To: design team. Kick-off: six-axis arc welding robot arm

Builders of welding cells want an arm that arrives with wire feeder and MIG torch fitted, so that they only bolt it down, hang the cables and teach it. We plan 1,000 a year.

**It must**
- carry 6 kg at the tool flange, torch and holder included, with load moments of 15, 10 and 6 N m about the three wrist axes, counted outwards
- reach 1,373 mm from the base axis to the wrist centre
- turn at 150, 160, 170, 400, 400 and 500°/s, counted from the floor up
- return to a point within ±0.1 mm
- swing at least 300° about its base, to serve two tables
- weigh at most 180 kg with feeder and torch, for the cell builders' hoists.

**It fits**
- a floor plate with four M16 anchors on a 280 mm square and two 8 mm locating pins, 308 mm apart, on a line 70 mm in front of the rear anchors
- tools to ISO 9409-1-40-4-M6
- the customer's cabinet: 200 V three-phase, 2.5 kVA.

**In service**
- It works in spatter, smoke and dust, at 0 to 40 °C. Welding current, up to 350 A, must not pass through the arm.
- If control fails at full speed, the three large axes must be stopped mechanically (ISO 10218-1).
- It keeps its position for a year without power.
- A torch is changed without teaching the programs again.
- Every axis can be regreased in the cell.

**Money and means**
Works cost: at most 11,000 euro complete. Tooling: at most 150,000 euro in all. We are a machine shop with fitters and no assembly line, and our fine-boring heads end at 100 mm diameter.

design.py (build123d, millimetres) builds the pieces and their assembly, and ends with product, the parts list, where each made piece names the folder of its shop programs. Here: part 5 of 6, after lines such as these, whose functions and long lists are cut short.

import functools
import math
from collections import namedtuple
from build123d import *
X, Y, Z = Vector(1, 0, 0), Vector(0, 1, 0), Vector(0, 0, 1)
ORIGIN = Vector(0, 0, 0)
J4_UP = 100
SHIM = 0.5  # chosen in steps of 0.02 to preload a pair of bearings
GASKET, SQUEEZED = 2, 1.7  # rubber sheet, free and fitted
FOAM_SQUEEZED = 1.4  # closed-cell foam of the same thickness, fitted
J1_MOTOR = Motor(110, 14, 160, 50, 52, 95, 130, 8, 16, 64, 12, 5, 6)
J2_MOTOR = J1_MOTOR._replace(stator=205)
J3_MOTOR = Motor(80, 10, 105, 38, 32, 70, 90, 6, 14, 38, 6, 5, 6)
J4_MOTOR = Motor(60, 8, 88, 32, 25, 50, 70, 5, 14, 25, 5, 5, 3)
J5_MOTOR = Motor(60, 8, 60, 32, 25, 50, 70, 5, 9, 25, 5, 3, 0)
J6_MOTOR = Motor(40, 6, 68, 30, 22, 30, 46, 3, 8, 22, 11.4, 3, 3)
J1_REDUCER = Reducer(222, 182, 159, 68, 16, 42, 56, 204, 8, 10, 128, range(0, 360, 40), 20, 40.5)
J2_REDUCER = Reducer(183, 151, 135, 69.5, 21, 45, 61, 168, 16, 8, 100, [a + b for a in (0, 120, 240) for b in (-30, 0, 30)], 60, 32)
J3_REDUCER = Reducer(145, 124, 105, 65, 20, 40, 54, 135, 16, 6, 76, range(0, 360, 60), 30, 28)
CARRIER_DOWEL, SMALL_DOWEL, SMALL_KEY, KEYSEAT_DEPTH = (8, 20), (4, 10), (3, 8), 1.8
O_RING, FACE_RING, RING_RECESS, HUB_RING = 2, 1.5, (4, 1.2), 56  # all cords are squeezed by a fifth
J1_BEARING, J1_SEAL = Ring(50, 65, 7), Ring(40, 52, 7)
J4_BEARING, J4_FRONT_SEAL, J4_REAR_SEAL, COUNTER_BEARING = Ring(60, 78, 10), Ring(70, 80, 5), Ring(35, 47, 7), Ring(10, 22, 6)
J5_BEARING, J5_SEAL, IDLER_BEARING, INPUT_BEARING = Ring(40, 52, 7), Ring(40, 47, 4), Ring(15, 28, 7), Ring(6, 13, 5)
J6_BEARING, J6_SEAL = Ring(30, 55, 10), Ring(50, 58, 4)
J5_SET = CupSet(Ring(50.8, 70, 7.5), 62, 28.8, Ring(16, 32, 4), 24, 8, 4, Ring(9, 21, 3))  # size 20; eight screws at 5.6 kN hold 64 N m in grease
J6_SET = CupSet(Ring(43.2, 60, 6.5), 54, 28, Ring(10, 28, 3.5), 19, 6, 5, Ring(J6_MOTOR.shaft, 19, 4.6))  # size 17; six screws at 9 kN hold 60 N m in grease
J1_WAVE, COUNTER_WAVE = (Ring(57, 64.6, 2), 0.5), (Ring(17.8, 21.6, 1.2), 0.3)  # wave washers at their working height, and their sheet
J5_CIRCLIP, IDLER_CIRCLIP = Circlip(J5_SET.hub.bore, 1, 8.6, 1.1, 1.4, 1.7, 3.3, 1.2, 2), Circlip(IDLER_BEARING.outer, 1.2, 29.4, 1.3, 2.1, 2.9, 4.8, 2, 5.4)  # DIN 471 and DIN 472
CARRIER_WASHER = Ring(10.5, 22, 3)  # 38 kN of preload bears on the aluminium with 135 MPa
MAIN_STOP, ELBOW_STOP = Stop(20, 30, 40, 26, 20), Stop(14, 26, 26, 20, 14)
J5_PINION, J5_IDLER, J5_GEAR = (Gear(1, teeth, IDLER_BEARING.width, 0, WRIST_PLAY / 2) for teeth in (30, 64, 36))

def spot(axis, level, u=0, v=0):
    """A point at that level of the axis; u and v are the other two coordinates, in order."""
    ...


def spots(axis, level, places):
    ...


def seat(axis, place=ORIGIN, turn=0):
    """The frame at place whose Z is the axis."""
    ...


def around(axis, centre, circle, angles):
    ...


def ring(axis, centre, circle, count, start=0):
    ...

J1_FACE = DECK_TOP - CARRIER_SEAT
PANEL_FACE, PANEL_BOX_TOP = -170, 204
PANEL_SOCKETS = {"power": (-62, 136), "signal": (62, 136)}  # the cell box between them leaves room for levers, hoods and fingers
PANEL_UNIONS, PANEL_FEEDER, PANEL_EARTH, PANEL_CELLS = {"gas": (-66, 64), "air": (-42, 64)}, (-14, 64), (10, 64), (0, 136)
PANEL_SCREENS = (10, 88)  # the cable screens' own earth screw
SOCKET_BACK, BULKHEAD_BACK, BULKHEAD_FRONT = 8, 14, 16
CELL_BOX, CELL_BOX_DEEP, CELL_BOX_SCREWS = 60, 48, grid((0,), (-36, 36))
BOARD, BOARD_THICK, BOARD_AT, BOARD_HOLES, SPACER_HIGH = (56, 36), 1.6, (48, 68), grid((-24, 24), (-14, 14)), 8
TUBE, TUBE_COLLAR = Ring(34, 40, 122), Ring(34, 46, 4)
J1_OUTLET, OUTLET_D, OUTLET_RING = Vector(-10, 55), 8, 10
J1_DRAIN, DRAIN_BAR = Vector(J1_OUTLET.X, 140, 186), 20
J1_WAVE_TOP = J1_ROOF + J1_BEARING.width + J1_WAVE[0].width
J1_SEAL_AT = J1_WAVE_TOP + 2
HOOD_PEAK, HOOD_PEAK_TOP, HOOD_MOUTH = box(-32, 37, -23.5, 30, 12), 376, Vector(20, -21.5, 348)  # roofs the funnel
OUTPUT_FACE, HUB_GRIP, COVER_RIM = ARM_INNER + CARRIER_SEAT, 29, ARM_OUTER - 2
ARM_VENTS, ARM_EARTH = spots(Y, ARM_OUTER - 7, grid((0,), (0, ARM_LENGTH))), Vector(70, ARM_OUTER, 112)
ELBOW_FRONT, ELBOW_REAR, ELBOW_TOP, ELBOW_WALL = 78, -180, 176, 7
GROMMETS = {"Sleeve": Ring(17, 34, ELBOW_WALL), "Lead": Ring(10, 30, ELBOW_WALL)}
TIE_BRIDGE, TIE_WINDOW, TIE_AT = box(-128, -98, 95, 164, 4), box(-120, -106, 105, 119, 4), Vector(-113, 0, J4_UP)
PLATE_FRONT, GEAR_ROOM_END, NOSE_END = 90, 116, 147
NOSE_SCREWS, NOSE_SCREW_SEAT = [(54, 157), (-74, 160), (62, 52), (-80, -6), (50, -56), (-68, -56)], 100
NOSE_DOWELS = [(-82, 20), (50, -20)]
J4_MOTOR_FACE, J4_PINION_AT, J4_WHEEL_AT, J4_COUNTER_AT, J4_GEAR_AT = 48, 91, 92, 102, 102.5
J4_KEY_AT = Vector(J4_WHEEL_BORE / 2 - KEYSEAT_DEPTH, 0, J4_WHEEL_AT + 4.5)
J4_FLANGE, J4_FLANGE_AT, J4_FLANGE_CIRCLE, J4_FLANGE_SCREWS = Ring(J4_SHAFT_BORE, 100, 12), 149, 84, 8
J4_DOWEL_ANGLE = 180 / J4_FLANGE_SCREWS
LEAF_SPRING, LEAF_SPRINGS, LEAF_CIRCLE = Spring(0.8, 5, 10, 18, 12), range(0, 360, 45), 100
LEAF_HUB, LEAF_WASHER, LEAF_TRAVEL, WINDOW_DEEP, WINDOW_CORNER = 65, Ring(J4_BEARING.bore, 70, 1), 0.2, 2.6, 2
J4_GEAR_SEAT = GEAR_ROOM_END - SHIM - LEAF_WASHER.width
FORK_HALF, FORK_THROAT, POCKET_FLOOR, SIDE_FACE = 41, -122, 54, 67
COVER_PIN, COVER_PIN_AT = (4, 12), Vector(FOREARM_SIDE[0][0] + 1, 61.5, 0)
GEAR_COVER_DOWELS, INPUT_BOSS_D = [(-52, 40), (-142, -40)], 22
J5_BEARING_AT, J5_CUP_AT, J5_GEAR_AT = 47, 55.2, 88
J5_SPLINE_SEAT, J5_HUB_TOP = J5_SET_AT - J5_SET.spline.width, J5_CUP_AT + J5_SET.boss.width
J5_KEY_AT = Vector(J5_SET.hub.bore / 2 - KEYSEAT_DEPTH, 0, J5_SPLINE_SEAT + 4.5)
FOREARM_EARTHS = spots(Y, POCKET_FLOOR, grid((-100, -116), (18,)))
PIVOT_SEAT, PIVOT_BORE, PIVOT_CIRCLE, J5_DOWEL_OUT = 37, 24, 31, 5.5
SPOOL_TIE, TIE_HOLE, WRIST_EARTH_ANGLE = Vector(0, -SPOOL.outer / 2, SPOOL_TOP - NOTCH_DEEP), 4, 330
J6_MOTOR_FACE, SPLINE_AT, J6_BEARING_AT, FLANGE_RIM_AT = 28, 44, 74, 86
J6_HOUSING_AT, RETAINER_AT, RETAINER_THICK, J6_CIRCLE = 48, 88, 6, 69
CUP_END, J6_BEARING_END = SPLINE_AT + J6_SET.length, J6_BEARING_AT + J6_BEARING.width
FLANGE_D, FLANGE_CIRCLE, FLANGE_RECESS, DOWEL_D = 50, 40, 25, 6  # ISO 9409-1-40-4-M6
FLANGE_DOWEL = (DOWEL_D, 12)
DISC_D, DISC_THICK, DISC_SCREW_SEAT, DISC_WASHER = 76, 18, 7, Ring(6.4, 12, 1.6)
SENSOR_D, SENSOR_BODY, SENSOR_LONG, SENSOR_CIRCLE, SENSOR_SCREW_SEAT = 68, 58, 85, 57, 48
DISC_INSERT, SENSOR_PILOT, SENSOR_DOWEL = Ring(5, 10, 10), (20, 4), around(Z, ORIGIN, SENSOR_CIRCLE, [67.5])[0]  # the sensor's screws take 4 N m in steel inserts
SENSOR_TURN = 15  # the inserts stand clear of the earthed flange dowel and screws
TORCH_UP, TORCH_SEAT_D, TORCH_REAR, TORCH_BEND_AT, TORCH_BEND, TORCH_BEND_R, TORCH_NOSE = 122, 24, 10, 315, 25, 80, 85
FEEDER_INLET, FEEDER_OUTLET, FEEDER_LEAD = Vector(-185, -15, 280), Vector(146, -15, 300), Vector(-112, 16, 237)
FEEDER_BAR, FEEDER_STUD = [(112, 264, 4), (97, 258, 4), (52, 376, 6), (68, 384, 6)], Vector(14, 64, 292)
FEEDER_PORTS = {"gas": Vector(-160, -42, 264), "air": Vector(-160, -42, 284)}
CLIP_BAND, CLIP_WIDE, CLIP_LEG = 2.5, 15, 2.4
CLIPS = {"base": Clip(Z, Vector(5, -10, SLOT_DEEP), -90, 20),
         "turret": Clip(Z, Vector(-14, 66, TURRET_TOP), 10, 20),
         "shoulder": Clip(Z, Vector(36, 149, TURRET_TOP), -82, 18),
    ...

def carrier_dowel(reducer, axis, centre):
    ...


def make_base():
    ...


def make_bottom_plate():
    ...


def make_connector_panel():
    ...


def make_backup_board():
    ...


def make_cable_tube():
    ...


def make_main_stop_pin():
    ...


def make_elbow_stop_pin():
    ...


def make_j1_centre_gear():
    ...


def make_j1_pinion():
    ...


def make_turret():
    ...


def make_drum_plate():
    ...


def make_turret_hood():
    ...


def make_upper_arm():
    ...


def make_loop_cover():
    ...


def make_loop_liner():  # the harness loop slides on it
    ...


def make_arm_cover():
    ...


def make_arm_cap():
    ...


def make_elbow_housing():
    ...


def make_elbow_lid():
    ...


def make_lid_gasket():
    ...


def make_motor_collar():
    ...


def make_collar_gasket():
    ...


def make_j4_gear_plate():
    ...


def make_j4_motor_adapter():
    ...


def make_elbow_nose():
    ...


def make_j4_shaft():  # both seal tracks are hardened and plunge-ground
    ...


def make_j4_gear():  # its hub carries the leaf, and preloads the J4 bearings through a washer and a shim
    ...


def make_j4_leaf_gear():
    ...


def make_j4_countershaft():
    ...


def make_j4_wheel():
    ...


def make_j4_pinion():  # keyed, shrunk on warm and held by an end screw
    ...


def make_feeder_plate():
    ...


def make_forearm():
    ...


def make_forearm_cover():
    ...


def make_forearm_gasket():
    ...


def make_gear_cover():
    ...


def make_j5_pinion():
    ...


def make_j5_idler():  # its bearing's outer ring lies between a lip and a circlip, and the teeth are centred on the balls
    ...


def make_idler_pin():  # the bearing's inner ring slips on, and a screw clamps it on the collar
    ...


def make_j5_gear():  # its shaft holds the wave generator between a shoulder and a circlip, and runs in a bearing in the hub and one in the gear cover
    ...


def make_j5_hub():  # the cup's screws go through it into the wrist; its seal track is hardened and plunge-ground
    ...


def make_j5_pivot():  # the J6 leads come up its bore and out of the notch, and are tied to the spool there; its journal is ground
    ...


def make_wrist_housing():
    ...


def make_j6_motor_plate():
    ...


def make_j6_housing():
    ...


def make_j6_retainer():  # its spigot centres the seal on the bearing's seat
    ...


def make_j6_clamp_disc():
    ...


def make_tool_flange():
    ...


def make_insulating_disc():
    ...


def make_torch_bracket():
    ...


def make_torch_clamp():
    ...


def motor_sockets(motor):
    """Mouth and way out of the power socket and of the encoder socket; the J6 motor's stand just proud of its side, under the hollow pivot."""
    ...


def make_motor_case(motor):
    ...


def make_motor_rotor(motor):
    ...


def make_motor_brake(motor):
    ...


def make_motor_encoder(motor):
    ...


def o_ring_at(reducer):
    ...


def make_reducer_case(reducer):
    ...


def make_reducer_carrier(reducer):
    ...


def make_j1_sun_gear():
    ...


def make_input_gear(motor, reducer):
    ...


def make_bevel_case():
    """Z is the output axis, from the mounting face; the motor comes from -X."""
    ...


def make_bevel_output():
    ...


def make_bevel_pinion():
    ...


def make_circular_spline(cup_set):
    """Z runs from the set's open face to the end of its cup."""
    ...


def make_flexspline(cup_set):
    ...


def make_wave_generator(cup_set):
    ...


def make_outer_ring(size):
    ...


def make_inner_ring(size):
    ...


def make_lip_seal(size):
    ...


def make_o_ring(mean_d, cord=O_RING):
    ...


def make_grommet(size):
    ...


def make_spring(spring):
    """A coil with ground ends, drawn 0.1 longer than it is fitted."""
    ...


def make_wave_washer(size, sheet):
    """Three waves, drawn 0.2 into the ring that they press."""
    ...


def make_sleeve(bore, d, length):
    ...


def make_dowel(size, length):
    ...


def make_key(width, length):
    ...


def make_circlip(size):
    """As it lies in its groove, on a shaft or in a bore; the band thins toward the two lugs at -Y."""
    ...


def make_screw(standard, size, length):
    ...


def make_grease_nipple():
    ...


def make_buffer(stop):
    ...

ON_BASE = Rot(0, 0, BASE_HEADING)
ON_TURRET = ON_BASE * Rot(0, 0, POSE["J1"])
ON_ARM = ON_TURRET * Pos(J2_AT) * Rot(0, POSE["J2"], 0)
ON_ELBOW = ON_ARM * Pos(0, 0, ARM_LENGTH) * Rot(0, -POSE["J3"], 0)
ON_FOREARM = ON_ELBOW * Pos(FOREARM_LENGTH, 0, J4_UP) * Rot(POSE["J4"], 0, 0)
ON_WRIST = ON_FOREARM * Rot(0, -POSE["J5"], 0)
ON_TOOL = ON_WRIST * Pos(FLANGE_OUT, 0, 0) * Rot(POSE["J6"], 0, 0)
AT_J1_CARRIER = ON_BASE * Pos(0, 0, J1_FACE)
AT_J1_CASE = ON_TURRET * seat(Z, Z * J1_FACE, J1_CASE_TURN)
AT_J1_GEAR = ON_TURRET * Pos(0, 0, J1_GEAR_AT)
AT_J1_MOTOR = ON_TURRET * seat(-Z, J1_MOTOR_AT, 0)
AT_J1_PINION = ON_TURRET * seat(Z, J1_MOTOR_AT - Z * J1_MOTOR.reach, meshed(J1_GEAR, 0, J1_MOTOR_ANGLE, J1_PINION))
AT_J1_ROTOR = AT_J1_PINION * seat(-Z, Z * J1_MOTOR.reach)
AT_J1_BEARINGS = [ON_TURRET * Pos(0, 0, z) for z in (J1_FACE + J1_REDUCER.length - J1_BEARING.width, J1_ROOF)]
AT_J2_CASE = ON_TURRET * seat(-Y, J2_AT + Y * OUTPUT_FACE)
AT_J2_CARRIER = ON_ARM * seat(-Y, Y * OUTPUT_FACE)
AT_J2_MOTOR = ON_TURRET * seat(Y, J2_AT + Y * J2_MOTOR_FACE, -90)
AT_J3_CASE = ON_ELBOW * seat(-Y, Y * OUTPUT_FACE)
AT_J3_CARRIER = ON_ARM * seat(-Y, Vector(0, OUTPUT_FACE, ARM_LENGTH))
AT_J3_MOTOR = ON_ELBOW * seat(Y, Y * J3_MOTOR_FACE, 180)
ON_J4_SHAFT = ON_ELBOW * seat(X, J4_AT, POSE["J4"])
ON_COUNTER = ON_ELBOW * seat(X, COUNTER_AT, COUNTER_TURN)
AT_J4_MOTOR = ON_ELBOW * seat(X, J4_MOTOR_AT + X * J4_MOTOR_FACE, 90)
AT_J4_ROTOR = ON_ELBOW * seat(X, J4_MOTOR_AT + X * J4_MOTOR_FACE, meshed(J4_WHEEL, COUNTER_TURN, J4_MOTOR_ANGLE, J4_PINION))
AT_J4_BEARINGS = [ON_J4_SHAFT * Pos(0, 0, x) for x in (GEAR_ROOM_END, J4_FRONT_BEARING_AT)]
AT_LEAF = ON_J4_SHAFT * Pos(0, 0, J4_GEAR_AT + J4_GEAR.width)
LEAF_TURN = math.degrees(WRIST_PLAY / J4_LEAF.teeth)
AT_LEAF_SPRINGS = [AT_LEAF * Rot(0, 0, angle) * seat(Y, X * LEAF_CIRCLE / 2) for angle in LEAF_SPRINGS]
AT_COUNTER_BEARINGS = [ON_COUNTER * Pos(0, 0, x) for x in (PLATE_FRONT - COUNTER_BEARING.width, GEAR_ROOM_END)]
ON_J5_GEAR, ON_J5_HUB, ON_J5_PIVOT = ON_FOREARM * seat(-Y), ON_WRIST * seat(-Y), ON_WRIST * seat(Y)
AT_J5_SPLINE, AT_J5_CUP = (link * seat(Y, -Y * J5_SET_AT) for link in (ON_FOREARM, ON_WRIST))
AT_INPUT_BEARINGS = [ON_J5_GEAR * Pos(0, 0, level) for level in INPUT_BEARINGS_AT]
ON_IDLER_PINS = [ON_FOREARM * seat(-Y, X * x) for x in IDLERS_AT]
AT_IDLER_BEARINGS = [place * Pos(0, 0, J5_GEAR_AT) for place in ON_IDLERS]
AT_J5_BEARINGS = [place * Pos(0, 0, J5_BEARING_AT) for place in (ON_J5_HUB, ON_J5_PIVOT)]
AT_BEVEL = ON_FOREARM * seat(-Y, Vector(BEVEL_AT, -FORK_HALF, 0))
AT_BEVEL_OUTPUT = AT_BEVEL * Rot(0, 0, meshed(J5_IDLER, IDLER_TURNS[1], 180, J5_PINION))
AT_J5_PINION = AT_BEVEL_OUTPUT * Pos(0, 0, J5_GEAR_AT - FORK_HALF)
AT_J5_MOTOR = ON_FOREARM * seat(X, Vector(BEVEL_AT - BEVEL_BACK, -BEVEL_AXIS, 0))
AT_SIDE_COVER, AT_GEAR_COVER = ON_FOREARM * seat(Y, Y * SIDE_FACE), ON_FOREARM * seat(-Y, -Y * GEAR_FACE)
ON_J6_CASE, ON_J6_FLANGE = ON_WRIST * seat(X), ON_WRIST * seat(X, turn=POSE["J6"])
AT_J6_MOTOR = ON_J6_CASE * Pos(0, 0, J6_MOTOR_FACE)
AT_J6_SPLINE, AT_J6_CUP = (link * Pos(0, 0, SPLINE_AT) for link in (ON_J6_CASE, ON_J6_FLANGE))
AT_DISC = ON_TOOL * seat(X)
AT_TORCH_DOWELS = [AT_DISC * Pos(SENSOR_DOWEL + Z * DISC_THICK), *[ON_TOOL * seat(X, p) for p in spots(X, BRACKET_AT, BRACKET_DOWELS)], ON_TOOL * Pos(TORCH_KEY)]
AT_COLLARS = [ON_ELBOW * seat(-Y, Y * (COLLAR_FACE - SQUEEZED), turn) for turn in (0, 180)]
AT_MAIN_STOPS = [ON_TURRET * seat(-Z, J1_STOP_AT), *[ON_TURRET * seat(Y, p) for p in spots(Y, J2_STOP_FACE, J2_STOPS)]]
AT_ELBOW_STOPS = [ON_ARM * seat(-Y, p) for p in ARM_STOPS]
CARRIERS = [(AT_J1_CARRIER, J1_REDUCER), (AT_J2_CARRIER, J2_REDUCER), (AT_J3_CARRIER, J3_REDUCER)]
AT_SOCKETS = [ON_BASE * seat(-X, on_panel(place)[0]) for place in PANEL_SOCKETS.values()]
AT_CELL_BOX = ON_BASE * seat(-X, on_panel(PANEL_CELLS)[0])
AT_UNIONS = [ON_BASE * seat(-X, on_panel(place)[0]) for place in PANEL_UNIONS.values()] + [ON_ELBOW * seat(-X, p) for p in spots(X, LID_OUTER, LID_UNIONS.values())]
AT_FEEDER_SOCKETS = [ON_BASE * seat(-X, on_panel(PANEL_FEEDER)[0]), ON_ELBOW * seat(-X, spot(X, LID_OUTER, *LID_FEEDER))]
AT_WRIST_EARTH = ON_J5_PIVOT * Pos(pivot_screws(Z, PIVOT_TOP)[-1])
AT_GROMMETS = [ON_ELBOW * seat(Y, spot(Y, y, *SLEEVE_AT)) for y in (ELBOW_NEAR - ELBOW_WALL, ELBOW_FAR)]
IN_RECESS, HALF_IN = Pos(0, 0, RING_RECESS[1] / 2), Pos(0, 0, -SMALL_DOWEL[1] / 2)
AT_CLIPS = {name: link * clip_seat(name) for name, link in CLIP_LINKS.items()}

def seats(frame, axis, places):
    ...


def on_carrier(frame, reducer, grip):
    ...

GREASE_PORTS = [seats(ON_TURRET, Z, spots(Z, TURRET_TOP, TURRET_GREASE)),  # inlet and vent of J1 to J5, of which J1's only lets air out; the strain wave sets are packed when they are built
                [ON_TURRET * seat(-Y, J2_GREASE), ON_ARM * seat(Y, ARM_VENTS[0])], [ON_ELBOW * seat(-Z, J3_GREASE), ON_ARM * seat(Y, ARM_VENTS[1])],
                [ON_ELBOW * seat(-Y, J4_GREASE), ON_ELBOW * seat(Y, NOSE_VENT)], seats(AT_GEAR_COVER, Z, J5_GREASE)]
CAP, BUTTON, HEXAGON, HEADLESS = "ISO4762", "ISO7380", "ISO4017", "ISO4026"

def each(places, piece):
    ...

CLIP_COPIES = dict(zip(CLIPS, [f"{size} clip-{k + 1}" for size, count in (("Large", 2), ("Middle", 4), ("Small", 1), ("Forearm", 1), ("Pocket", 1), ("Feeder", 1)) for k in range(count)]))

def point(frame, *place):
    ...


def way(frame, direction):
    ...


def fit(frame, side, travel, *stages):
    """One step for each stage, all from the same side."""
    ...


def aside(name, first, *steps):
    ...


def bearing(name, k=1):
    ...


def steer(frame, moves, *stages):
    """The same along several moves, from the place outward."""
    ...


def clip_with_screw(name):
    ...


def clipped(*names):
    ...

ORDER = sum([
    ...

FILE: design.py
    aside("J5 input", "J5 gear", fit(ON_J5_GEAR, X, 10, "J5 key"), fit(ON_J5_GEAR, -Z, 50, "J5 wave generator", "J5 circlip", bearing("Input", 1)), fit(ON_J5_GEAR, Z, 20, bearing("Input", 2))),
    aside("scissor gear", "J4 gear", fit(AT_LEAF, Z, 20, "Scissor spring", "J4 leaf gear")),
    aside("nose", "Elbow nose", fit(ON_ELBOW, -X, 50, bearing("J4", 1), bearing("Counter", 2)), fit(ON_ELBOW, X, 30, bearing("J4", 2), "J4 front seal"), fit(ON_ELBOW, Y, 20, "Vent plug-4"),
          fit(ON_ELBOW, -Y, 20, "Grease nipple-4")),
    aside("forearm", "Forearm", fit(ON_FOREARM, -Y, 40, "J5 lip seal-1", bearing("J5", 1), "Idler pin"), fit(ON_FOREARM, Y, 40, "J5 lip seal-2", bearing("J5", 2)),
          fit(ON_FOREARM, X, 160, "Cover pin", "@wrist"), fit(ON_FOREARM, Y, 180, "J5 shim", "J5 pivot", "Pivot screw", "@J5 drive"),
          fit(ON_FOREARM, -Y, 70, "J5 dowel", "J5 hub", "J5 flexspline", "J5 cup screw", "J5 circular spline", "J5 spline screw", "@J5 input", "Bevel screw", "@idler 1", "@idler 2",
              "Idler washer", "Idler screw", "J5 pinion", "J5 pinion washer", "J5 pinion screw", "Gear cover dowel", "Gear cover", "Gear cover screw", "Grease nipple-5, Vent plug-5"),
          fit(ON_FOREARM, -X, 110, "Flange dowel-2", "J4 shaft", "Forearm screw", "@nose", "J4 shim", "Leaf washer", "@scissor gear", "J4 gear screw")),
    fit(ON_ELBOW, -Y, 100, "@elbow"),
    fit(ON_ARM, Y, 70, "J3 carrier washer", "J3 carrier screw"),
    fit(ON_ELBOW, X, 70, "@forearm"),
    *[steer(ON_ELBOW, [X * 72, Z * 2 * (z - J4_UP)], f"Nose screw-{k}") for k, (_, z) in enumerate(NOSE_SCREWS, 1)],
    # harness and covers; each clip is really wrapped round the harness as that is laid, and screwed down then
    aside("bottom plate", "Bottom plate", clipped("base")),
    aside("panel", "Connector panel", fit(ON_BASE, -X, 80, "Power socket, Signal socket, Cell box, Hose union-1, Hose union-2, Feeder socket-1", "Socket screw", "Cell", "Cell box lid", "Cell lid screw"),
          fit(ON_BASE, X, 20, "Hose union nut-1, Hose union nut-2, Feeder socket nut-1", "Earth washer-1, Earth washer-3", "Earth screw-1, Earth screw-3",
              "Board spacer", "Backup board", "Board screw")),
    aside("lid", "Elbow lid", fit(ON_ELBOW, -X, 30, "Hose union-3, Hose union-4, Feeder socket-2"), fit(ON_ELBOW, X, 20, "Hose union nut-3, Hose union nut-4, Feeder socket nut-2")),
    fit(ON_BASE, -Z, 60, "@bottom plate", "Bottom plate screw"),
    steer(ON_ELBOW, [-X * 50, -Y * 20, -X * 60, -Z * 20, -X * 100], *clip_with_screw("elbow")),
    fit(ON_ARM, Y, 20, "Earth washer-2", "Earth screw-2"),
    fit(ON_FOREARM, Y, 40, "Earth washer-4, Earth washer-5, Wrist earth washer", "Earth screw-4, Earth screw-5, Wrist earth screw"),
    clipped("arm low", "arm high", "pocket", "forearm"),
    fit(ON_BASE, -X, 80, "@panel", "Panel screw"),
    fit(ON_ELBOW, -X, 120, "Lid gasket", "@lid", "Lid screw"),
    steer(ON_TURRET, [Z * 22, Vector(-14, 0, 30), Z * 20, Vector(-130, 20, 0), Y * 200], "Turret hood"),
    steer(ON_TURRET, [Z * 75, Vector(-130, 20, 0), Y * 200], "Hood screw"),
    aside("loop cover", "Loop cover", fit(ON_ARM, -Y, 60, "Loop liner"), fit(ON_ARM, Y, 40, "Liner screw")),
    fit(ON_ARM, Y, 100, "@loop cover", "Loop cover screw", "Arm cover", "Arm cap", "Arm cover screw"),
    fit(AT_SIDE_COVER, Z, 30, "Forearm gasket"),
    steer(AT_SIDE_COVER, [-X * 4.5, Z * 30], "Forearm cover"),
    fit(AT_SIDE_COVER, Z, 30, "Side cover screw"),
    # welding package
    fit(ON_ELBOW, Z, 50, "Feeder plate", "Feeder plate screw", *clip_with_screw("feeder"), "Feeder post", "Feeder case, Feeder motor, Feeder lid, Feeder bar", "Feeder screw"),
    fit(ON_ELBOW, Y, 80, "Feeder motor screw, Feeder bar screw"),
    aside("disc", "Insulating disc", fit(ON_TOOL, X, 20, "Disc insert")),
    aside("sensor", "Collision sensor", fit(ON_TOOL, -X, 20, "Torch dowel-1"), fit(ON_TOOL, X, 20, "Torch dowel-2, Torch dowel-3")),
    aside("bracket", "Torch bracket", fit(ON_TOOL, Z, 30, "Torch dowel-4")),
    fit(ON_TOOL, X, 90, "@disc", "Disc washer", "Disc screw", "@sensor", "Sensor screw", "@bracket", "Bracket screw"),
    fit(ON_TOOL, Z, 50, "Torch body, Torch sleeve, Torch gland, Torch neck, Gas diffuser, Gas nozzle, Contact tip", "Torch clamp", "Clamp screw"),
], [])

# ================================================================ wiring
# The cabinet, which is left out, feeds these rails through the two base sockets; its two-channel stop circuit opens the motor contactors and drops the brakes.
#   200 V three-phase, one amplifier channel a motor: J1 5 A, J2 6.5 A, J3 3.4 A, J4 2.6 A, J5 1.6 A, J6 0.9 A, three times that at peak, but J2 only up to its current limit; power socket, wires U, V, W, PE
#   24 V brake outputs, 0.5 A each; power socket, wires BK+ and BK-
#   5 V encoder supply, 0.2 A each, and six serial inputs; signal socket, one screened cable an encoder, its drain wire earthed at the panel and carried through every plug
#   6 V backup from four cells, 0.4 mA; backup board, a feed and a return to each encoder's contacts of the signal socket, the encoder cables
#   42 V 2.5 A feeder drive, and the 24 V input of the collision switch; feeder sockets, feeder cable, feeder lead, sensor lead
#   welding current, 350 A from the welding supply; welding cable, feeder stud and bar, torch cable, contact tip, and back through the cell's work lead
#   protective earth; one wire to each motor, and bonds to the panel and base, the upper arm, the forearm (0.04 ohm) and from there the wrist (0.05 ohm)
# Shielding gas and blow-out air: base unions, hoses in the harness, elbow unions, jumpers, the feeder's valves, torch cable, diffuser, nozzle.
# Through J1 and J4 the fine-stranded wires and thin torsion cables lie loose, so that each twists by itself; at J5 they are coiled, and don't twist.
# Outside the castings the motor wires lie in closed conduit, which the plugs' glands grip. The forearm's leads part at five plugs behind the elbow lid,
# whose hoses and feeder lead have service loops, so that it can be held 120 mm off.
MOTORS = {"J1": (AT_J1_MOTOR, J1_MOTOR, "AWG18", 5), "J2": (AT_J2_MOTOR, J2_MOTOR, "AWG18", 6.5), "J3": (AT_J3_MOTOR, J3_MOTOR, "AWG20", 3.4),
          "J4": (AT_J4_MOTOR, J4_MOTOR, "AWG22", 2.6), "J5": (AT_J5_MOTOR, J5_MOTOR, "AWG24", 1.6), "J6": (AT_J6_MOTOR, J6_MOTOR, "AWG24", 0.9)}
MOTOR_PLUGS = {"J1": ("M23", "M12 8"), "J2": ("M23", "M12 8"), "J3": ("M17", "M12 8"), **dict.fromkeys(("J4", "J5", "J6"), ("Micro-Fit 2x3", "Nano-Fit 2x3"))}
LINKS = {name: (plug, spot(X, -88, *place)) for name, plug, place in (
    ("J5 power link", "Micro-Fit 2x3", (-16, 129)), ("J5 encoder link", "Nano-Fit 2x3", (-16, 144)),
    ("J6 power link", "Micro-Fit 2x4", (-32, 129)), ("J6 encoder link", "Nano-Fit 2x4", (-32, 144)), ("earth link", "Mega-Fit 2x1", (-16, 115)))}
PLUG_EXITS = {"J1": way(ON_TURRET, Y - Z), "J2": way(ON_TURRET, -X), "J3": way(ON_ELBOW, Z)}
PHASES = {"U": "red", "V": "white", "W": "black", "PE": "green-yellow", "BK+": "yellow", "BK-": "blue"}
ENCODER_CORES = {"5V": "red", "0V": "black", "SD+": "blue", "SD-": "white", "6V": "brown", "PE": "grey"}
SIGNAL_CABLE = {"kind": "6x0.14 screened PTFE robot cable, twisted pairs with drain wire", "d": 3.4}
DATA_PAIR, PAIR_CORES = {"kind": "2x0.14 screened PTFE robot cable, twisted pair with drain wire", "d": 2.4}, ("SD+", "SD-", "PE")  # thin enough for the coil at J5
BOND = "green-yellow PTFE flex 600 V"
FEEDER_CORES = {"FEED+": ("red", 2.5), "FEED-": ("black", 2.5), "TACHO+": ("blue", 0.1), "TACHO-": ("white", 0.1), "CRASH": ("brown", 0.1), "CRASH_24V": ("yellow", 0.1), "PE": ("grey", 0)}


def end(copy, by, frame, at, out, **more):
    return {"on": copy, "by": by, "at": point(frame, at), "out": way(frame, out), **more}


def motor_ends(axis):
    frame, motor = MOTORS[axis][:2]
    parts, more = (("brake", "encoder"), {"exit": PLUG_EXITS[axis]}) if axis in PLUG_EXITS else (("stator", "stator"), {"row": way(frame, Y)})
    return {f"{axis} {name}": end(f"{axis} motor {part}-1", plug, frame, *socket, fitted_in_place=True, keyed="by the length of its lead", **more)
            for name, part, plug, socket in zip(("power", "encoder"), parts, MOTOR_PLUGS[axis], motor_sockets(motor))}


def breakout(frame, at, along):
    return {"at": point(frame, at), "along": way(frame, along)}


def held(clip):
    return {"by": CLIP_COPIES[clip], **breakout(AT_CLIPS[clip], Z * (CLIPS[clip].d / 2 + CLIP_BAND), Y)}


def led(frame, *places):
    return [point(frame, place) for place in places]


def covered(*via, cover="braid"):
    return {"via": list(via), "cover": cover}


def net(axis, core):
    return core if core in ("PE", "0V") else f"{axis}_{core}"


def signal_pin(axis, core):
    return len(ENCODER_CORES) * list(MOTORS).index(axis) + list(ENCODER_CORES).index(core) + 1


def motor_wires(axis, source, first, target):
    size, amps = MOTORS[axis][2:]
    return [[net(axis, core), f"{source}.{first + pin}", f"{target}.{pin}", f"{'AWG26' if 'BK' in core else size} {colour} PTFE flex 600 V", 0.5 if "BK" in core else amps * (core != "PE")]
            for pin, (core, colour) in enumerate(PHASES.items(), 1)]


def encoder_cable(axis, source, first, target, last=0):
    return {**SIGNAL_CABLE, "from": source, "to": target,
            "cores": [[net(axis, core), str(first + pin), str(last + pin), colour, 0.2 if pin < 3 else 0.01] for pin, (core, colour) in enumerate(ENCODER_CORES.items(), 1)]}


def arm_end(plug):
    return f"{plug} link" if f"{plug} link" in LINKS else plug


def coil(centre, d, angles, rise):
    """Places on a helix about Y; the angles run from X toward Z."""
    return [place + Y * rise * k / (len(angles) - 1) for k, place in enumerate(around(-Y, Vector(centre), d, angles))]


def elbow_plugs(out, mate):
    """One half of each plug pair in the elbow."""
    return {name: {"body": "elbow", "by": plug, "at": point(ON_ELBOW, place), "out": way(ON_ELBOW, out), "row": way(ON_ELBOW, Y), "mates": f"{mate}.{name}", "fitted_in_place": mate == "Forearm"}
            for name, (plug, place) in LINKS.items()}


ARM_HARNESS = {
    "name": "Arm", "after": "Clip screw-8",

    "ends": {**{name: end("Connector panel-1", "heavy-duty", at, -Z * SOCKET_BACK, -Z, drawn=f"{name.title()} socket-1", amps=10, keyed="coding pins") for name, at in zip(PANEL_SOCKETS, AT_SOCKETS)},
             **{name: end(f"Hose union-{k + 1}", "fitting", AT_UNIONS[k], -Z * BULKHEAD_BACK, -Z) for k, name in enumerate(("gas in", "air in", "gas out", "air out"))},
             **{name: end(f"Feeder socket-{k + 1}", "Micro-Fit 2x4", AT_FEEDER_SOCKETS[k], -Z * BULKHEAD_BACK, -Z, fitted_in_place=True) for k, name in enumerate(("feeder in", "feeder out"))},
             "earth": end("Earth screw-1", "ring M5", ON_BASE, spot(X, PANEL_FACE, *PANEL_EARTH), Vector(0, -1, 2), row=way(ON_BASE, X)),
             "screens": end("Earth screw-3", "ring M5", ON_BASE, spot(X, PANEL_FACE, *PANEL_SCREENS), Vector(0, 4, 1), row=way(ON_BASE, X)),
             "arm earth": end("Earth screw-2", "ring M5", ON_ARM, ARM_EARTH, Vector(-2, 0, 1), row=way(ON_ARM, Y)),
             "backup": {"board": "Backup board-1", "ref": "J2"},
             **{name: plug for axis in ("J1", "J2", "J3", "J4") for name, plug in motor_ends(axis).items()}, **elbow_plugs(X, "Forearm")},
    "holds": {**{name: held(name) for name in CLIPS if name not in ("feeder", "forearm", "pocket")},
              "hood": breakout(ON_TURRET, HOOD_MOUTH + Y * 20, -Y), "J3 fork": breakout(ON_ELBOW, (-45, -135, 125), Vector(-1, 0, -0.6)), "rear fork": breakout(ON_ELBOW, (-85, -62, 136), -X)},
    "runs": [
        covered("power", 255, "base"), covered("signal", 262, "base"), ["gas in", 226, "base"], ["air in", 220, "base"], covered("feeder in", 216, "base"),
        ["earth", 150, *led(ON_BASE, (-145, -18, 92), (-125, -48, 105)), "power"], ["screens", 130, *led(ON_BASE, (-145, 45, 98), (-125, 55, 112)), "signal"],
        covered("backup", 160, *led(ON_BASE, (-105, 56, 90)), "signal"),
        ["base", 520, *led(ON_BASE, (65, -10, 65), (20, -4, 125), (0, 0, 180), (0, 0, 290)), *led(ON_TURRET, (-4, 22, 336)), "turret"],
        covered("turret", 170, *led(ON_TURRET, (6, 104, 346), (28, 70, 348)), "hood"), covered("hood", 146, *led(ON_TURRET, (26, -40, 348), (62, -50, 356)), "motors", cover="conduit 10"),
        covered("motors", 125, "J1 power", cover="conduit 6"), ["motors", 185, "J1 encoder"], covered("motors", 335, "J2 power", cover="conduit 6"), ["motors", 380, "J2 encoder"],
        covered("turret", 106, *led(ON_TURRET, (-8, 128, 344)), "shoulder", 312, *led(ON_TURRET, (100, 151, 352), (138, 151, 405), (112, 150, 465), (90, 149, 525)), "arm low", cover="sleeve"),
        covered("arm low", 376, "arm high"), ["arm low", 74, "arm earth"],
        covered("arm high", 520, *led(ON_ARM, (4, 152, 555), (3, 190, 592)), *led(ON_ELBOW, (-8, 240, 50), (-18, 190, 125), (-20, 110, 136), (-20, 45, 136)), "elbow", cover="grey sleeve"),
        covered("elbow", 140, *led(ON_ELBOW, (-20, -92, 136)), "J3 fork", cover="conduit 7"), covered("J3 fork", 130, "J3 power", cover="conduit 6"), ["J3 fork", 125, "J3 encoder"],
        ["elbow", 135, *led(ON_ELBOW, (-45, -40, 124), (-80, -46, 116)), "J4 power"], ["elbow", 170, *led(ON_ELBOW, (-45, -48, 140), (-88, -50, 126), (-75, -62, 113)), "J4 encoder"],
        covered("elbow", 95, "rear fork"), ["rear fork", 250, *led(ON_ELBOW, *coil((-130, -76, 104), 52, range(90, 451, 60), 16)), "gas out"],
        ["rear fork", 275, *led(ON_ELBOW, *coil((-130, -40, 72), 52, range(150, 451, 60), -16)), "air out"],
        covered("rear fork", 290, *led(ON_ELBOW, (-125, -48, 105), *coil((-130, -12, 36), 44, range(150, 451, 60), -16)), "feeder out"),
        *[["elbow", 80, name] for name in LINKS]],
    "wires": [*[wire for k, axis in enumerate(MOTORS) for wire in motor_wires(axis, "power", len(PHASES) * k, arm_end(f"{axis} power"))],
              *[[core, f"feeder in.{pin}", f"feeder out.{pin}", f"AWG22 {colour} PTFE flex 600 V", amps] for pin, (core, (colour, amps)) in enumerate(FEEDER_CORES.items(), 1) if "FEED" in core],
              ["PE", "power.40", "earth.1", "1.5 mm2 green-yellow"], ["PE", "power.41", "arm earth.1", f"AWG20 {BOND}"], ["PE", "power.42", "earth link.1", f"AWG16 {BOND}"],
              *[["PE", f"signal.{signal_pin(axis, 'PE')}", "screens.1", "AWG26 green-yellow"] for axis in MOTORS],
              *[[net(axis, core), f"backup.{first + k}", f"signal.{signal_pin(axis, core)}", f"AWG26 {ENCODER_CORES[core]}", 0.01]
                for first, core in ((0, "6V"), (len(MOTORS), "0V")) for k, axis in enumerate(MOTORS, 1)]],
    "cables": [*[encoder_cable(axis, "signal", len(ENCODER_CORES) * k, arm_end(f"{axis} encoder")) for k, axis in enumerate(MOTORS)],
               {**SIGNAL_CABLE, "from": "feeder in", "to": "feeder out", "cores": [[core, str(pin), str(pin), *wire] for pin, (core, wire) in enumerate(FEEDER_CORES.items(), 1) if "FEED" not in core]},
               *[{"kind": "grey PU hose 6x4", "d": 6, "from": f"{name} in", "to": f"{name} out"} for name in PANEL_UNIONS]],
}
J6_ENCODER = encoder_cable("J6", "J6 encoder link", 0, "J6 encoder")
J5_COIL = coil((0, 59, 0), 54, range(-90, 91, 30), 1) + coil((-40, 61, 0), 54, range(90, 271, 30), 4) + coil((0, 65, 0), 54, range(270, 361, 30), 0)
FOREARM_HARNESS = {
    "name": "Forearm", "after": "Clip screw-8",
    "ends": {**elbow_plugs(-X, "Arm"), **motor_ends("J5"), **motor_ends("J6"),
             "forearm earth": end("Earth screw-4", "ring M5", ON_FOREARM, FOREARM_EARTHS[0], X - Z, row=way(ON_FOREARM, Y)),
             "wrist bond": end("Earth screw-5", "ring M5", ON_FOREARM, FOREARM_EARTHS[1], -X - Z, row=way(ON_FOREARM, Y)),
             "wrist earth": end("Wrist earth screw-1", "ring M3", AT_WRIST_EARTH, ORIGIN, -X, row=way(AT_WRIST_EARTH, Z))},
    "holds": {"bridge": {"tie": "Elbow housing-1", **breakout(ON_ELBOW, TIE_AT, X)}, "forearm": held("forearm"), "pocket": held("pocket"),
              "spool": {"tie": "J5 pivot-1", **breakout(ON_J5_PIVOT, SPOOL_TIE + Vector(0, -3, 4.5), X)}},
    "runs": [*[[name, 105, *led(ON_ELBOW, (place + TIE_AT) / 2 - X * 42), "bridge"] for name, (_, place) in LINKS.items()],
             ["bridge", 400, *led(ON_ELBOW, (0, 0, 100), (80, 0, 100), (165, 0, 100)), "forearm"], ["forearm", 80, "J5 power"], ["forearm", 80, "J5 encoder"],
             covered("forearm", 235, *led(ON_FOREARM, (-260, 50, -4), (-160, 59, -22)), "pocket"),
             ["pocket", 48, "forearm earth"], ["pocket", 48, "wrist bond"],
             covered("pocket", 414, *led(ON_FOREARM, *J5_COIL), "spool"),
             ["spool", 64, *led(ON_J5_PIVOT, (-16, -14, 65), (-12, -2, 57)), "J6 power"], ["spool", 71, *led(ON_J5_PIVOT, (-16, -12, 65), (-8, 4, 61)), "J6 encoder"],
             ["spool", 40, *led(ON_J5_PIVOT, (-12, -19, 64), (-8, -9, 61)), "wrist earth"]],
    "wires": [*motor_wires("J5", "J5 power link", 0, "J5 power"), *motor_wires("J6", "J6 power link", 0, "J6 power"),
              *[[name, f"J6 encoder link.{pin}", f"J6 encoder.{pin}", f"AWG26 {colour} PTFE flex 600 V", amps]
                for core, (name, pin, _, colour, amps) in zip(ENCODER_CORES, J6_ENCODER["cores"]) if core not in PAIR_CORES],
              ["PE", "earth link.1", "forearm earth.1", f"AWG16 {BOND}"], ["PE", "wrist bond.1", "wrist earth.1", f"AWG18 {BOND}"]],
    "cables": [encoder_cable("J5", "J5 encoder link", 0, "J5 encoder"),
               {**J6_ENCODER, **DATA_PAIR, "cores": [wire for core, wire in zip(ENCODER_CORES, J6_ENCODER["cores"]) if core in PAIR_CORES]}],
}
CELL_HARNESS = {
    "name": "Cells", "after": "Clip screw-8",
    "ends": {"cells": end("Cell box-1", "lead", AT_CELL_BOX, -Z * CELL_BOX_DEEP, -Z), "board": {"board": "Backup board-1", "ref": "J1"}},
    "runs": [{"via": ["cells", 135, "board"], "cover": "twisted"}],
    "wires": [["+6V", "cells.1", "board.1", "AWG24 red", 0.01], ["0V", "cells.2", "board.2", "AWG24 black", 0.01]],
}
FEEDER_HARNESS = {
    "name": "Feeder",
    "ends": {"plug": end("Feeder socket-2", "M17", AT_FEEDER_SOCKETS[1], Z * BULKHEAD_FRONT, Z, exit=way(ON_ELBOW, Z)), "feeder": end("Feeder case-1", "lead", ON_ELBOW, FEEDER_LEAD, -Z)},
    "holds": {"clip": held("feeder")},
    "runs": [covered("plug", 345, *led(ON_ELBOW, (-205, -5, 160), (-130, 40, 210), (-55, 55, 201)), "clip", 195, *led(ON_ELBOW, (-12, -8, 194), (-50, -18, 193), (-98, 4, 200)), "feeder", cover="yellow sleeve")],
    "cables": [{"kind": "7x0.34 screened robot cable", "d": 6, "from": "plug", "to": "feeder", "cores": [[name, str(pin), str(pin), *core] for pin, (name, core) in enumerate(FEEDER_CORES.items(), 1)]}],
}
FEEDER_HOSES = [{
    "name": f"{name.title()} jumper",
    "ends": {"lid": end(f"Hose union-{k + 1}", "fitting", AT_UNIONS[k], Z * BULKHEAD_FRONT, Z), "feeder": end("Feeder case-1", "fitting", ON_ELBOW, FEEDER_PORTS[name], -X)},
    "runs": [["lid", length, "feeder"]],
    "cables": [{"kind": "black PU hose 6x4", "d": 6, "from": "lid", "to": "feeder"}],
} for k, name, length in ((2, "gas", 205), (3, "air", 295))]


def line(d, finish, *stretches):
    """A ready-made line of the welding package, which hangs outside the arm: (body, frame, places) in turn."""
    stops = [(body, place) for body, frame, *places in stretches for place in led(frame, *places)]
    ways = [(stops[min(k + 1, len(stops) - 1)][1] - stops[max(k - 1, 0)][1]).normalized() for k in range(len(stops))]
    return {"d": d, "finish": finish, "through": [[*stop, along] for stop, along in zip(stops, ways)]}


TORCH_CABLE_JOINT, TORCH_CABLE_TIES = (440, -20, 337), [(Vector(584, -20, 298), Vector(2, 0, -3)), (Vector(612, -18, 205), Vector(2, 0, -3))]
SENSOR_COIL = coil((-80, 78, 214), 74, range(90, 631, 45), 6)
WELDING_LINES = [
    line(26, "black rubber", ("elbow", ON_ELBOW, FEEDER_OUTLET, (262, -18, 320), TORCH_CABLE_JOINT)),  # torch cable in its guard
    line(40, "black rubber", ("elbow", ON_ELBOW, (196, -16, 303), (250, -18, 312))),  # the guard's cuff
    *[line(29, "white plastic", ("elbow", ON_ELBOW, place, Vector(place) + X * 4)) for place in ((330, -19, 329), (436, -20, 337))],  # its ties
    line(20, "#23406e rubber", ("elbow", ON_ELBOW, TORCH_CABLE_JOINT, (531, -20, 329), *[place for place, _ in TORCH_CABLE_TIES]), ("tool", ON_TOOL, (-50, 0, 134), (TORCH_REAR, 0, TORCH_UP))),
    *[line(23, "white plastic", ("elbow", ON_ELBOW, place - along / 2, place + along / 2)) for place, along in TORCH_CABLE_TIES],
    line(12, "#23406e rubber", ("elbow", ON_ELBOW, (596, -35, 262), (606, -42, 200)), ("forearm", ON_FOREARM, (-10, -110, 62), (28, -126, 5)),  # blow-out hose
         ("tool", ON_TOOL, (-32, -64, 30), (-10, -22, 54), (-3, -8, 80), (TORCH_REAR, 0, TORCH_UP - 14))),
    line(20, "#2c2a28 rubber", ("elbow", ON_ELBOW, FEEDER_STUD, (-50, 66, 256), (-110, 60, 226), (-175, 48, 190)),  # welding cable
         ("elbow", ON_TURRET, (-270, 150, 1105), (-276, 195, 1055), (-177, 205, 1023)), ("upper arm", ON_TURRET, (-64, 205, 995), (-5, 205, 931), (21, 210, 812)),
         ("turret", ON_TURRET, (19, 215, 598), (7, 205, 391), (-40, 175, 250), (-128, 120, 124), (-227, -20, 38), (-262, -110, 11))),
    line(14, "black rubber", ("elbow", ON_ELBOW, (-125, -45, 240), (-190, -28, 205)), ("elbow", ON_TURRET, (-250, 62, 1158), (-280, 125, 1100), (-275, 170, 1045)),  # the welding supply's control cable
         ("upper arm", ON_TURRET, (-180, 178, 1016), (-72, 182, 981), (-41, 178, 895), (-60, 172, 792), (-148, 176, 749), (-221, 176, 815), (-221, 178, 914), (-143, 190, 994),
          (-62, 198, 962), (-52, 192, 850), (-62, 190, 724)),
         ("turret", ON_TURRET, (-72, 190, 466), (-112, 150, 282), (-129, 100, 174), (-168, -10, 90), (-205, -110, 8))),
    line(10, "#3a1c22 rubber", ("elbow", ON_ELBOW, FEEDER_INLET, (-236, -5, 245)), ("elbow", ON_TURRET, (-297, 60, 1174), (-308, 130, 1096), (-304, 175, 1005)),  # wire conduit from the spool
         ("upper arm", ON_TURRET, (-267, 200, 863), (-174, 200, 741)), ("turret", ON_TURRET, (-80, 150, 607), (-105, 30, 490), (-150, -70, 400), (-175, -160, 250), (-200, -260, 6))),
    line(4, "#d8a040 rubber", ("elbow", ON_ELBOW, (-20, 46, 238), (-44, 78, 240), *SENSOR_COIL, (-20, 80, 190), (100, 78, 192), (220, -10, 226), (380, -60, 215)),  # sensor lead, its spare length coiled
         ("elbow", ON_ELBOW, (590, -32, 200)),
         ("tool", ON_TOOL, (-70, -20, 134), (-34, -24, 118), (-42, -22, 99), (-72, -20, 105), (-98, -20, 101), (-104, -16, 82), (-86, 4, 62), (-59, 24, 67), (-32, 24, 94), (-5, 26, 116),
          (16, 28, 110), (20, 20, 65), (45, 0, SENSOR_D / 2))),
    *[line(11, "black plastic", ("elbow", ON_ELBOW, place + Y * 2, place + Y * 2 + (after - place) / 7)) for place, after in (SENSOR_COIL[0:2], SENSOR_COIL[2:4])],  # ties on its coil
]


if __name__ == "__main__":
    assembly = Compound(children=[
        ON_BASE * make_base(),  # Base-1
        ON_BASE * make_bottom_plate(),  # Bottom plate-1
        ON_BASE * make_connector_panel(),  # Connector panel-1
        ON_BASE * seat(X, spot(X, PANEL_FACE + SPACER_HIGH, *BOARD_AT)) * make_backup_board(),  # Backup board-1
        AT_J1_CARRIER * Pos(0, 0, -TUBE_COLLAR.width) * make_cable_tube(),  # Cable tube-1
        AT_J1_GEAR * make_j1_centre_gear(),  # J1 centre gear-1
        AT_J1_PINION * make_j1_pinion(),  # J1 pinion-1
        ON_TURRET * make_turret(),  # Turret-1
        ON_TURRET * make_drum_plate(),  # Drum plate-1
        ON_TURRET * make_turret_hood(),  # Turret hood-1
        ON_ARM * make_upper_arm(),  # Upper arm-1
        ON_ARM * make_loop_cover(),  # Loop cover-1
        ON_ARM * make_loop_liner(),  # Loop liner-1
        ON_ARM * make_arm_cover(),  # Arm cover-1
        ON_ARM * make_arm_cap(),  # Arm cap-1
        ON_ELBOW * make_elbow_housing(),  # Elbow housing-1
        ON_ELBOW * make_elbow_lid(),  # Elbow lid-1
        ON_ELBOW * make_lid_gasket(),  # Lid gasket-1
        *each(AT_COLLARS, make_motor_collar()),  # Motor collar
        *each([at * Pos(0, 0, -GASKET) for at in AT_COLLARS], make_collar_gasket()),  # Collar gasket
        *each(AT_MAIN_STOPS, make_main_stop_pin()),  # Main stop pin
        *each(AT_ELBOW_STOPS, make_elbow_stop_pin()),  # Elbow stop pin
        ON_ELBOW * make_j4_gear_plate(),  # J4 gear plate-1
        AT_J4_MOTOR * make_j4_motor_adapter(),  # J4 motor adapter-1
        ON_ELBOW * make_elbow_nose(),  # Elbow nose-1
        ON_J4_SHAFT * make_j4_shaft(),  # J4 shaft-1
        ON_J4_SHAFT * Pos(0, 0, J4_GEAR_AT) * make_j4_gear(),  # J4 gear-1
        AT_LEAF * Rot(0, 0, LEAF_TURN) * make_j4_leaf_gear(),  # J4 leaf gear-1
        ON_COUNTER * make_j4_countershaft(),  # J4 countershaft-1
        ON_COUNTER * Pos(0, 0, J4_WHEEL_AT) * make_j4_wheel(),  # J4 wheel-1
        AT_J4_ROTOR * Pos(0, 0, J4_MOTOR.collar) * make_j4_pinion(),  # J4 pinion-1
        ON_ELBOW * make_feeder_plate(),  # Feeder plate-1
        ON_FOREARM * make_forearm(),  # Forearm-1
        AT_SIDE_COVER * make_forearm_cover(),  # Forearm cover-1
        AT_SIDE_COVER * Pos(0, 0, -FOAM_SQUEEZED) * make_forearm_gasket(),  # Forearm gasket-1
        AT_GEAR_COVER * make_gear_cover(),  # Gear cover-1
        AT_J5_PINION * make_j5_pinion(),  # J5 pinion-1
        *each(AT_IDLER_BEARINGS, make_j5_idler()),  # J5 idler
        *each(ON_IDLER_PINS, make_idler_pin()),  # Idler pin
        ON_J5_GEAR * make_j5_gear(),  # J5 gear-1
        ON_J5_HUB * make_j5_hub(),  # J5 hub-1
        ON_J5_PIVOT * make_j5_pivot(),  # J5 pivot-1
        ON_WRIST * make_wrist_housing(),  # Wrist housing-1
        ON_J6_CASE * make_j6_motor_plate(),  # J6 motor plate-1
        ON_J6_CASE * make_j6_housing(),  # J6 housing-1
        ON_J6_CASE * make_j6_retainer(),  # J6 retainer-1
        ON_J6_FLANGE * make_j6_clamp_disc(),  # J6 clamp disc-1
        ON_J6_FLANGE * make_tool_flange(),  # Tool flange-1
        AT_DISC * make_insulating_disc(),  # Insulating disc-1
        ON_TOOL * make_torch_bracket(),  # Torch bracket-1
        ON_TOOL * make_torch_clamp(),  # Torch clamp-1
        AT_J1_MOTOR * make_motor_case(J1_MOTOR),  # J1 motor stator-1
        AT_J1_ROTOR * make_motor_rotor(J1_MOTOR),  # J1 motor rotor-1
        AT_J1_MOTOR * make_motor_brake(J1_MOTOR),  # J1 motor brake-1
        AT_J1_MOTOR * make_motor_encoder(J1_MOTOR),  # J1 motor encoder-1
        AT_J2_MOTOR * make_motor_case(J2_MOTOR),  # J2 motor stator-1
        AT_J2_MOTOR * make_motor_rotor(J2_MOTOR),  # J2 motor rotor-1
        AT_J2_MOTOR * make_motor_brake(J2_MOTOR),  # J2 motor brake-1
        AT_J2_MOTOR * make_motor_encoder(J2_MOTOR),  # J2 motor encoder-1
        AT_J3_MOTOR * make_motor_case(J3_MOTOR),  # J3 motor stator-1
        AT_J3_MOTOR * make_motor_rotor(J3_MOTOR),  # J3 motor rotor-1
        AT_J3_MOTOR * make_motor_brake(J3_MOTOR),  # J3 motor brake-1
        AT_J3_MOTOR * make_motor_encoder(J3_MOTOR),  # J3 motor encoder-1
        AT_J4_MOTOR * make_motor_case(J4_MOTOR),  # J4 motor stator-1
        AT_J4_ROTOR * make_motor_rotor(J4_MOTOR),  # J4 motor rotor-1
        AT_J4_MOTOR * make_motor_brake(J4_MOTOR),  # J4 motor brake-1
        AT_J4_MOTOR * make_motor_encoder(J4_MOTOR),  # J4 motor encoder-1
        AT_J5_MOTOR * make_motor_case(J5_MOTOR),  # J5 motor stator-1
        AT_J5_MOTOR * make_motor_rotor(J5_MOTOR),  # J5 motor rotor-1
        AT_J5_MOTOR * make_motor_brake(J5_MOTOR),  # J5 motor brake-1
        AT_J5_MOTOR * make_motor_encoder(J5_MOTOR),  # J5 motor encoder-1
        AT_J6_MOTOR * make_motor_case(J6_MOTOR),  # J6 motor stator-1
        AT_J6_MOTOR * make_motor_rotor(J6_MOTOR),  # J6 motor rotor-1
        AT_J6_MOTOR * make_motor_brake(J6_MOTOR),  # J6 motor brake-1
        AT_J6_MOTOR * make_motor_encoder(J6_MOTOR),  # J6 motor encoder-1
        AT_J1_CASE * make_reducer_case(J1_REDUCER),  # J1 reducer case-1
        AT_J1_CARRIER * make_reducer_carrier(J1_REDUCER),  # J1 reducer carrier-1
        ON_TURRET * Pos(0, 0, J1_FACE) * make_j1_sun_gear(),  # J1 reducer input-1
        AT_J2_CASE * make_reducer_case(J2_REDUCER),  # J2 reducer case-1
        AT_J2_CARRIER * make_reducer_carrier(J2_REDUCER),  # J2 reducer carrier-1
        AT_J2_MOTOR * make_input_gear(J2_MOTOR, J2_REDUCER),  # J2 reducer input-1
        AT_J3_CASE * make_reducer_case(J3_REDUCER),  # J3 reducer case-1
        AT_J3_CARRIER * make_reducer_carrier(J3_REDUCER),  # J3 reducer carrier-1
        AT_J3_MOTOR * make_input_gear(J3_MOTOR, J3_REDUCER),  # J3 reducer input-1
        AT_BEVEL * make_bevel_case(),  # Bevel case-1
        AT_BEVEL_OUTPUT * make_bevel_output(),  # Bevel output-1
        AT_J5_MOTOR * make_bevel_pinion(),  # Bevel input-1
        AT_J5_SPLINE * make_circular_spline(J5_SET),  # J5 circular spline-1
        AT_J5_CUP * make_flexspline(J5_SET),  # J5 flexspline-1
        AT_J5_SPLINE * make_wave_generator(J5_SET),  # J5 wave generator-1
        AT_J6_SPLINE * make_circular_spline(J6_SET),  # Circular spline-1
        AT_J6_CUP * make_flexspline(J6_SET),  # Flexspline-1
        AT_J6_SPLINE * make_wave_generator(J6_SET),  # Wave generator-1
        *each(AT_J1_BEARINGS, make_outer_ring(J1_BEARING)),  # J1 bearing outer
        *each(AT_J1_BEARINGS, make_inner_ring(J1_BEARING)),  # J1 bearing inner
        *each(AT_J4_BEARINGS, make_outer_ring(J4_BEARING)),  # J4 bearing outer
        *each(AT_J4_BEARINGS, make_inner_ring(J4_BEARING)),  # J4 bearing inner
        *each(AT_COUNTER_BEARINGS, make_outer_ring(COUNTER_BEARING)),  # Counter bearing outer
        *each(AT_COUNTER_BEARINGS, make_inner_ring(COUNTER_BEARING)),  # Counter bearing inner
        *each(AT_IDLER_BEARINGS, make_outer_ring(IDLER_BEARING)),  # Idler bearing outer
        *each(AT_IDLER_BEARINGS, make_inner_ring(IDLER_BEARING)),  # Idler bearing inner
        *each(AT_INPUT_BEARINGS, make_outer_ring(INPUT_BEARING)),  # Input bearing outer
        *each(AT_INPUT_BEARINGS, make_inner_ring(INPUT_BEARING)),  # Input bearing inner
        *each(AT_J5_BEARINGS, make_outer_ring(J5_BEARING)),  # J5 bearing outer
        *each(AT_J5_BEARINGS, make_inner_ring(J5_BEARING)),  # J5 bearing inner
        ON_J6_CASE * Pos(0, 0, J6_BEARING_AT) * make_outer_ring(J6_BEARING),  # J6 bearing outer-1
        ON_J6_FLANGE * Pos(0, 0, J6_BEARING_AT) * make_inner_ring(J6_BEARING),  # J6 bearing inner-1
        ON_TURRET * seat(-Z, Z * (J1_SEAL_AT + J1_SEAL.width)) * make_lip_seal(J1_SEAL),  # J1 lip seal-1
        ON_J4_SHAFT * seat(-Z, Z * NOSE_END) * make_lip_seal(J4_FRONT_SEAL),  # J4 front seal-1
        ON_J4_SHAFT * Pos(0, 0, PLATE_FRONT - J4_REAR_SEAL.width) * make_lip_seal(J4_REAR_SEAL),  # J4 rear seal-1
        *each([ON_FOREARM * seat(side, side * (J5_BEARING_AT - J5_SEAL.width - 0.5)) for side in (-Y, Y)], make_lip_seal(J5_SEAL)),  # J5 lip seal
        ON_J6_CASE * seat(-Z, Z * (RETAINER_AT + RETAINER_THICK)) * make_lip_seal(J6_SEAL),  # J6 lip seal-1
        AT_J1_CARRIER * Pos(0, 0, 6) * make_o_ring(TUBE.outer + 1.6),  # Tube O-ring-1
        AT_J1_CASE * Pos(0, 0, o_ring_at(J1_REDUCER)) * make_o_ring(J1_REDUCER.body_d - 1.6),  # J1 O-ring-1
        AT_J2_CASE * Pos(0, 0, o_ring_at(J2_REDUCER)) * make_o_ring(J2_REDUCER.body_d - 1.6),  # J2 O-ring-1
        AT_J3_CASE * Pos(0, 0, o_ring_at(J3_REDUCER)) * make_o_ring(J3_REDUCER.body_d - 1.6),  # J3 O-ring-1
        *each([at * IN_RECESS for at in (AT_J1_MOTOR, AT_J2_MOTOR)], make_o_ring(J1_MOTOR.pilot + FACE_RING, FACE_RING)),  # Main pilot O-ring
        AT_J3_MOTOR * IN_RECESS * make_o_ring(J3_MOTOR.pilot + FACE_RING, FACE_RING),  # J3 pilot O-ring-1
        AT_J4_MOTOR * IN_RECESS * make_o_ring(J4_MOTOR.pilot + FACE_RING, FACE_RING),  # J4 pilot O-ring-1
        AT_J6_MOTOR * IN_RECESS * make_o_ring(J6_MOTOR.pilot + FACE_RING, FACE_RING),  # J6 pilot O-ring-1
        *each([at * seat(-Z) * IN_RECESS for at in (AT_J2_CARRIER, AT_J3_CARRIER)], make_o_ring(HUB_RING + FACE_RING, FACE_RING)),  # Hub O-ring
        AT_J1_CARRIER * seat(-Z, J1_OUTLET) * IN_RECESS * make_o_ring(OUTLET_RING + FACE_RING, FACE_RING),  # Outlet O-ring-1
        AT_GROMMETS[0] * make_grommet(GROMMETS["Sleeve"]),  # Sleeve grommet-1

        AT_GROMMETS[1] * make_grommet(GROMMETS["Lead"]),  # Lead grommet-1
        *each(AT_LEAF_SPRINGS, make_spring(LEAF_SPRING)),  # Scissor spring
        ON_J4_SHAFT * Pos(0, 0, J4_GEAR_SEAT) * make_sleeve(*LEAF_WASHER),  # Leaf washer-1
        ON_TURRET * seat(-Z, Z * J1_WAVE_TOP) * make_wave_washer(*J1_WAVE),  # J1 wave washer-1
        AT_COUNTER_BEARINGS[0] * Pos(0, 0, -COUNTER_WAVE[0].width) * make_wave_washer(*COUNTER_WAVE),  # Counter wave washer-1
        AT_J4_BEARINGS[0] * Pos(0, 0, -SHIM) * make_sleeve(J4_BEARING.bore, J4_BEARING.bore + 4, SHIM),  # J4 shim-1
        ON_J5_PIVOT * Pos(0, 0, POCKET_FLOOR) * make_sleeve(J5_BEARING.bore, J5_BEARING.bore + 4, SHIM),  # J5 shim-1
        ON_J6_FLANGE * Pos(0, 0, J6_BEARING_END) * make_sleeve(J6_BEARING.bore, J6_BEARING.bore + 4, SHIM),  # J6 shim-1
        *each([inlet for inlet, _ in GREASE_PORTS], make_grease_nipple()),  # Grease nipple
        *each([vent for _, vent in GREASE_PORTS], make_screw(CAP, 6, 6)),  # Vent plug
        ON_BASE * seat(Y, J1_DRAIN) * make_screw(HEADLESS, 10, 10),  # Drain plug-1
        *each(AT_MAIN_STOPS, make_buffer(MAIN_STOP)),  # Stop buffer
        *each(AT_ELBOW_STOPS, make_buffer(ELBOW_STOP)),  # Elbow buffer
        *each([at * Pos(carrier_dowel(reducer, Z, -Z * CARRIER_DOWEL[1] / 2)[0]) for at, reducer in CARRIERS], make_dowel(*CARRIER_DOWEL)),  # Carrier dowel
        *each(on_carrier(AT_J2_CARRIER, J2_REDUCER, HUB_GRIP - CARRIER_WASHER.width), make_sleeve(*CARRIER_WASHER)),  # J2 carrier washer
        *each(on_carrier(AT_J3_CARRIER, J3_REDUCER, HUB_GRIP - CARRIER_WASHER.width), make_sleeve(*CARRIER_WASHER)),  # J3 carrier washer
        ON_J5_HUB * Pos(J5_DOWEL_OUT, 0, PIVOT_SEAT) * HALF_IN * make_dowel(*SMALL_DOWEL),  # J5 dowel-1
        *each([AT_GEAR_COVER * Pos(*place) * HALF_IN for place in GEAR_COVER_DOWELS], make_dowel(*SMALL_DOWEL)),  # Gear cover dowel
        *each([at * HALF_IN for at in AT_TORCH_DOWELS], make_dowel(*SMALL_DOWEL)),  # Torch dowel
        ON_FOREARM * seat(-X, COVER_PIN_AT) * make_dowel(*COVER_PIN),  # Cover pin-1
        *each(seats(AT_DISC, -Z, ring(Z, Z * (DISC_THICK - 0.2), SENSOR_CIRCLE, 4, SENSOR_TURN)), make_sleeve(*DISC_INSERT)),  # Disc insert
        *each(seats(ON_ELBOW, X, spots(X, ELBOW_FRONT - 9, NOSE_DOWELS)), make_dowel(DOWEL_D, 30)),  # Nose dowel
        *each([AT_DISC * Pos(0, FLANGE_CIRCLE / 2, -6), ON_J4_SHAFT * Rot(0, 0, J4_DOWEL_ANGLE) * Pos(J4_FLANGE_CIRCLE / 2, 0, J4_FLANGE_AT + 6)], make_dowel(*FLANGE_DOWEL)),  # Flange dowel
        ON_COUNTER * Pos(J4_KEY_AT) * make_key(*SMALL_KEY),  # J4 key-1
        ON_J5_GEAR * Pos(J5_KEY_AT) * make_key(*SMALL_KEY),  # J5 key-1
        ON_J5_GEAR * Pos(0, 0, J5_SPLINE_SEAT - J5_CIRCLIP.thick) * make_circlip(J5_CIRCLIP),  # J5 circlip-1
        *each([at * Pos(0, 0, IDLER_BEARING.width) for at in AT_IDLER_BEARINGS], make_circlip(IDLER_CIRCLIP)),  # Idler circlip
        AT_J1_PINION * Pos(0, 0, -1.6) * make_sleeve(6.4, 22, 1.6),  # J1 pinion washer-1
        AT_J5_PINION * Pos(0, 0, J5_PINION.width) * make_sleeve(4.3, 15, 1),  # J5 pinion washer-1
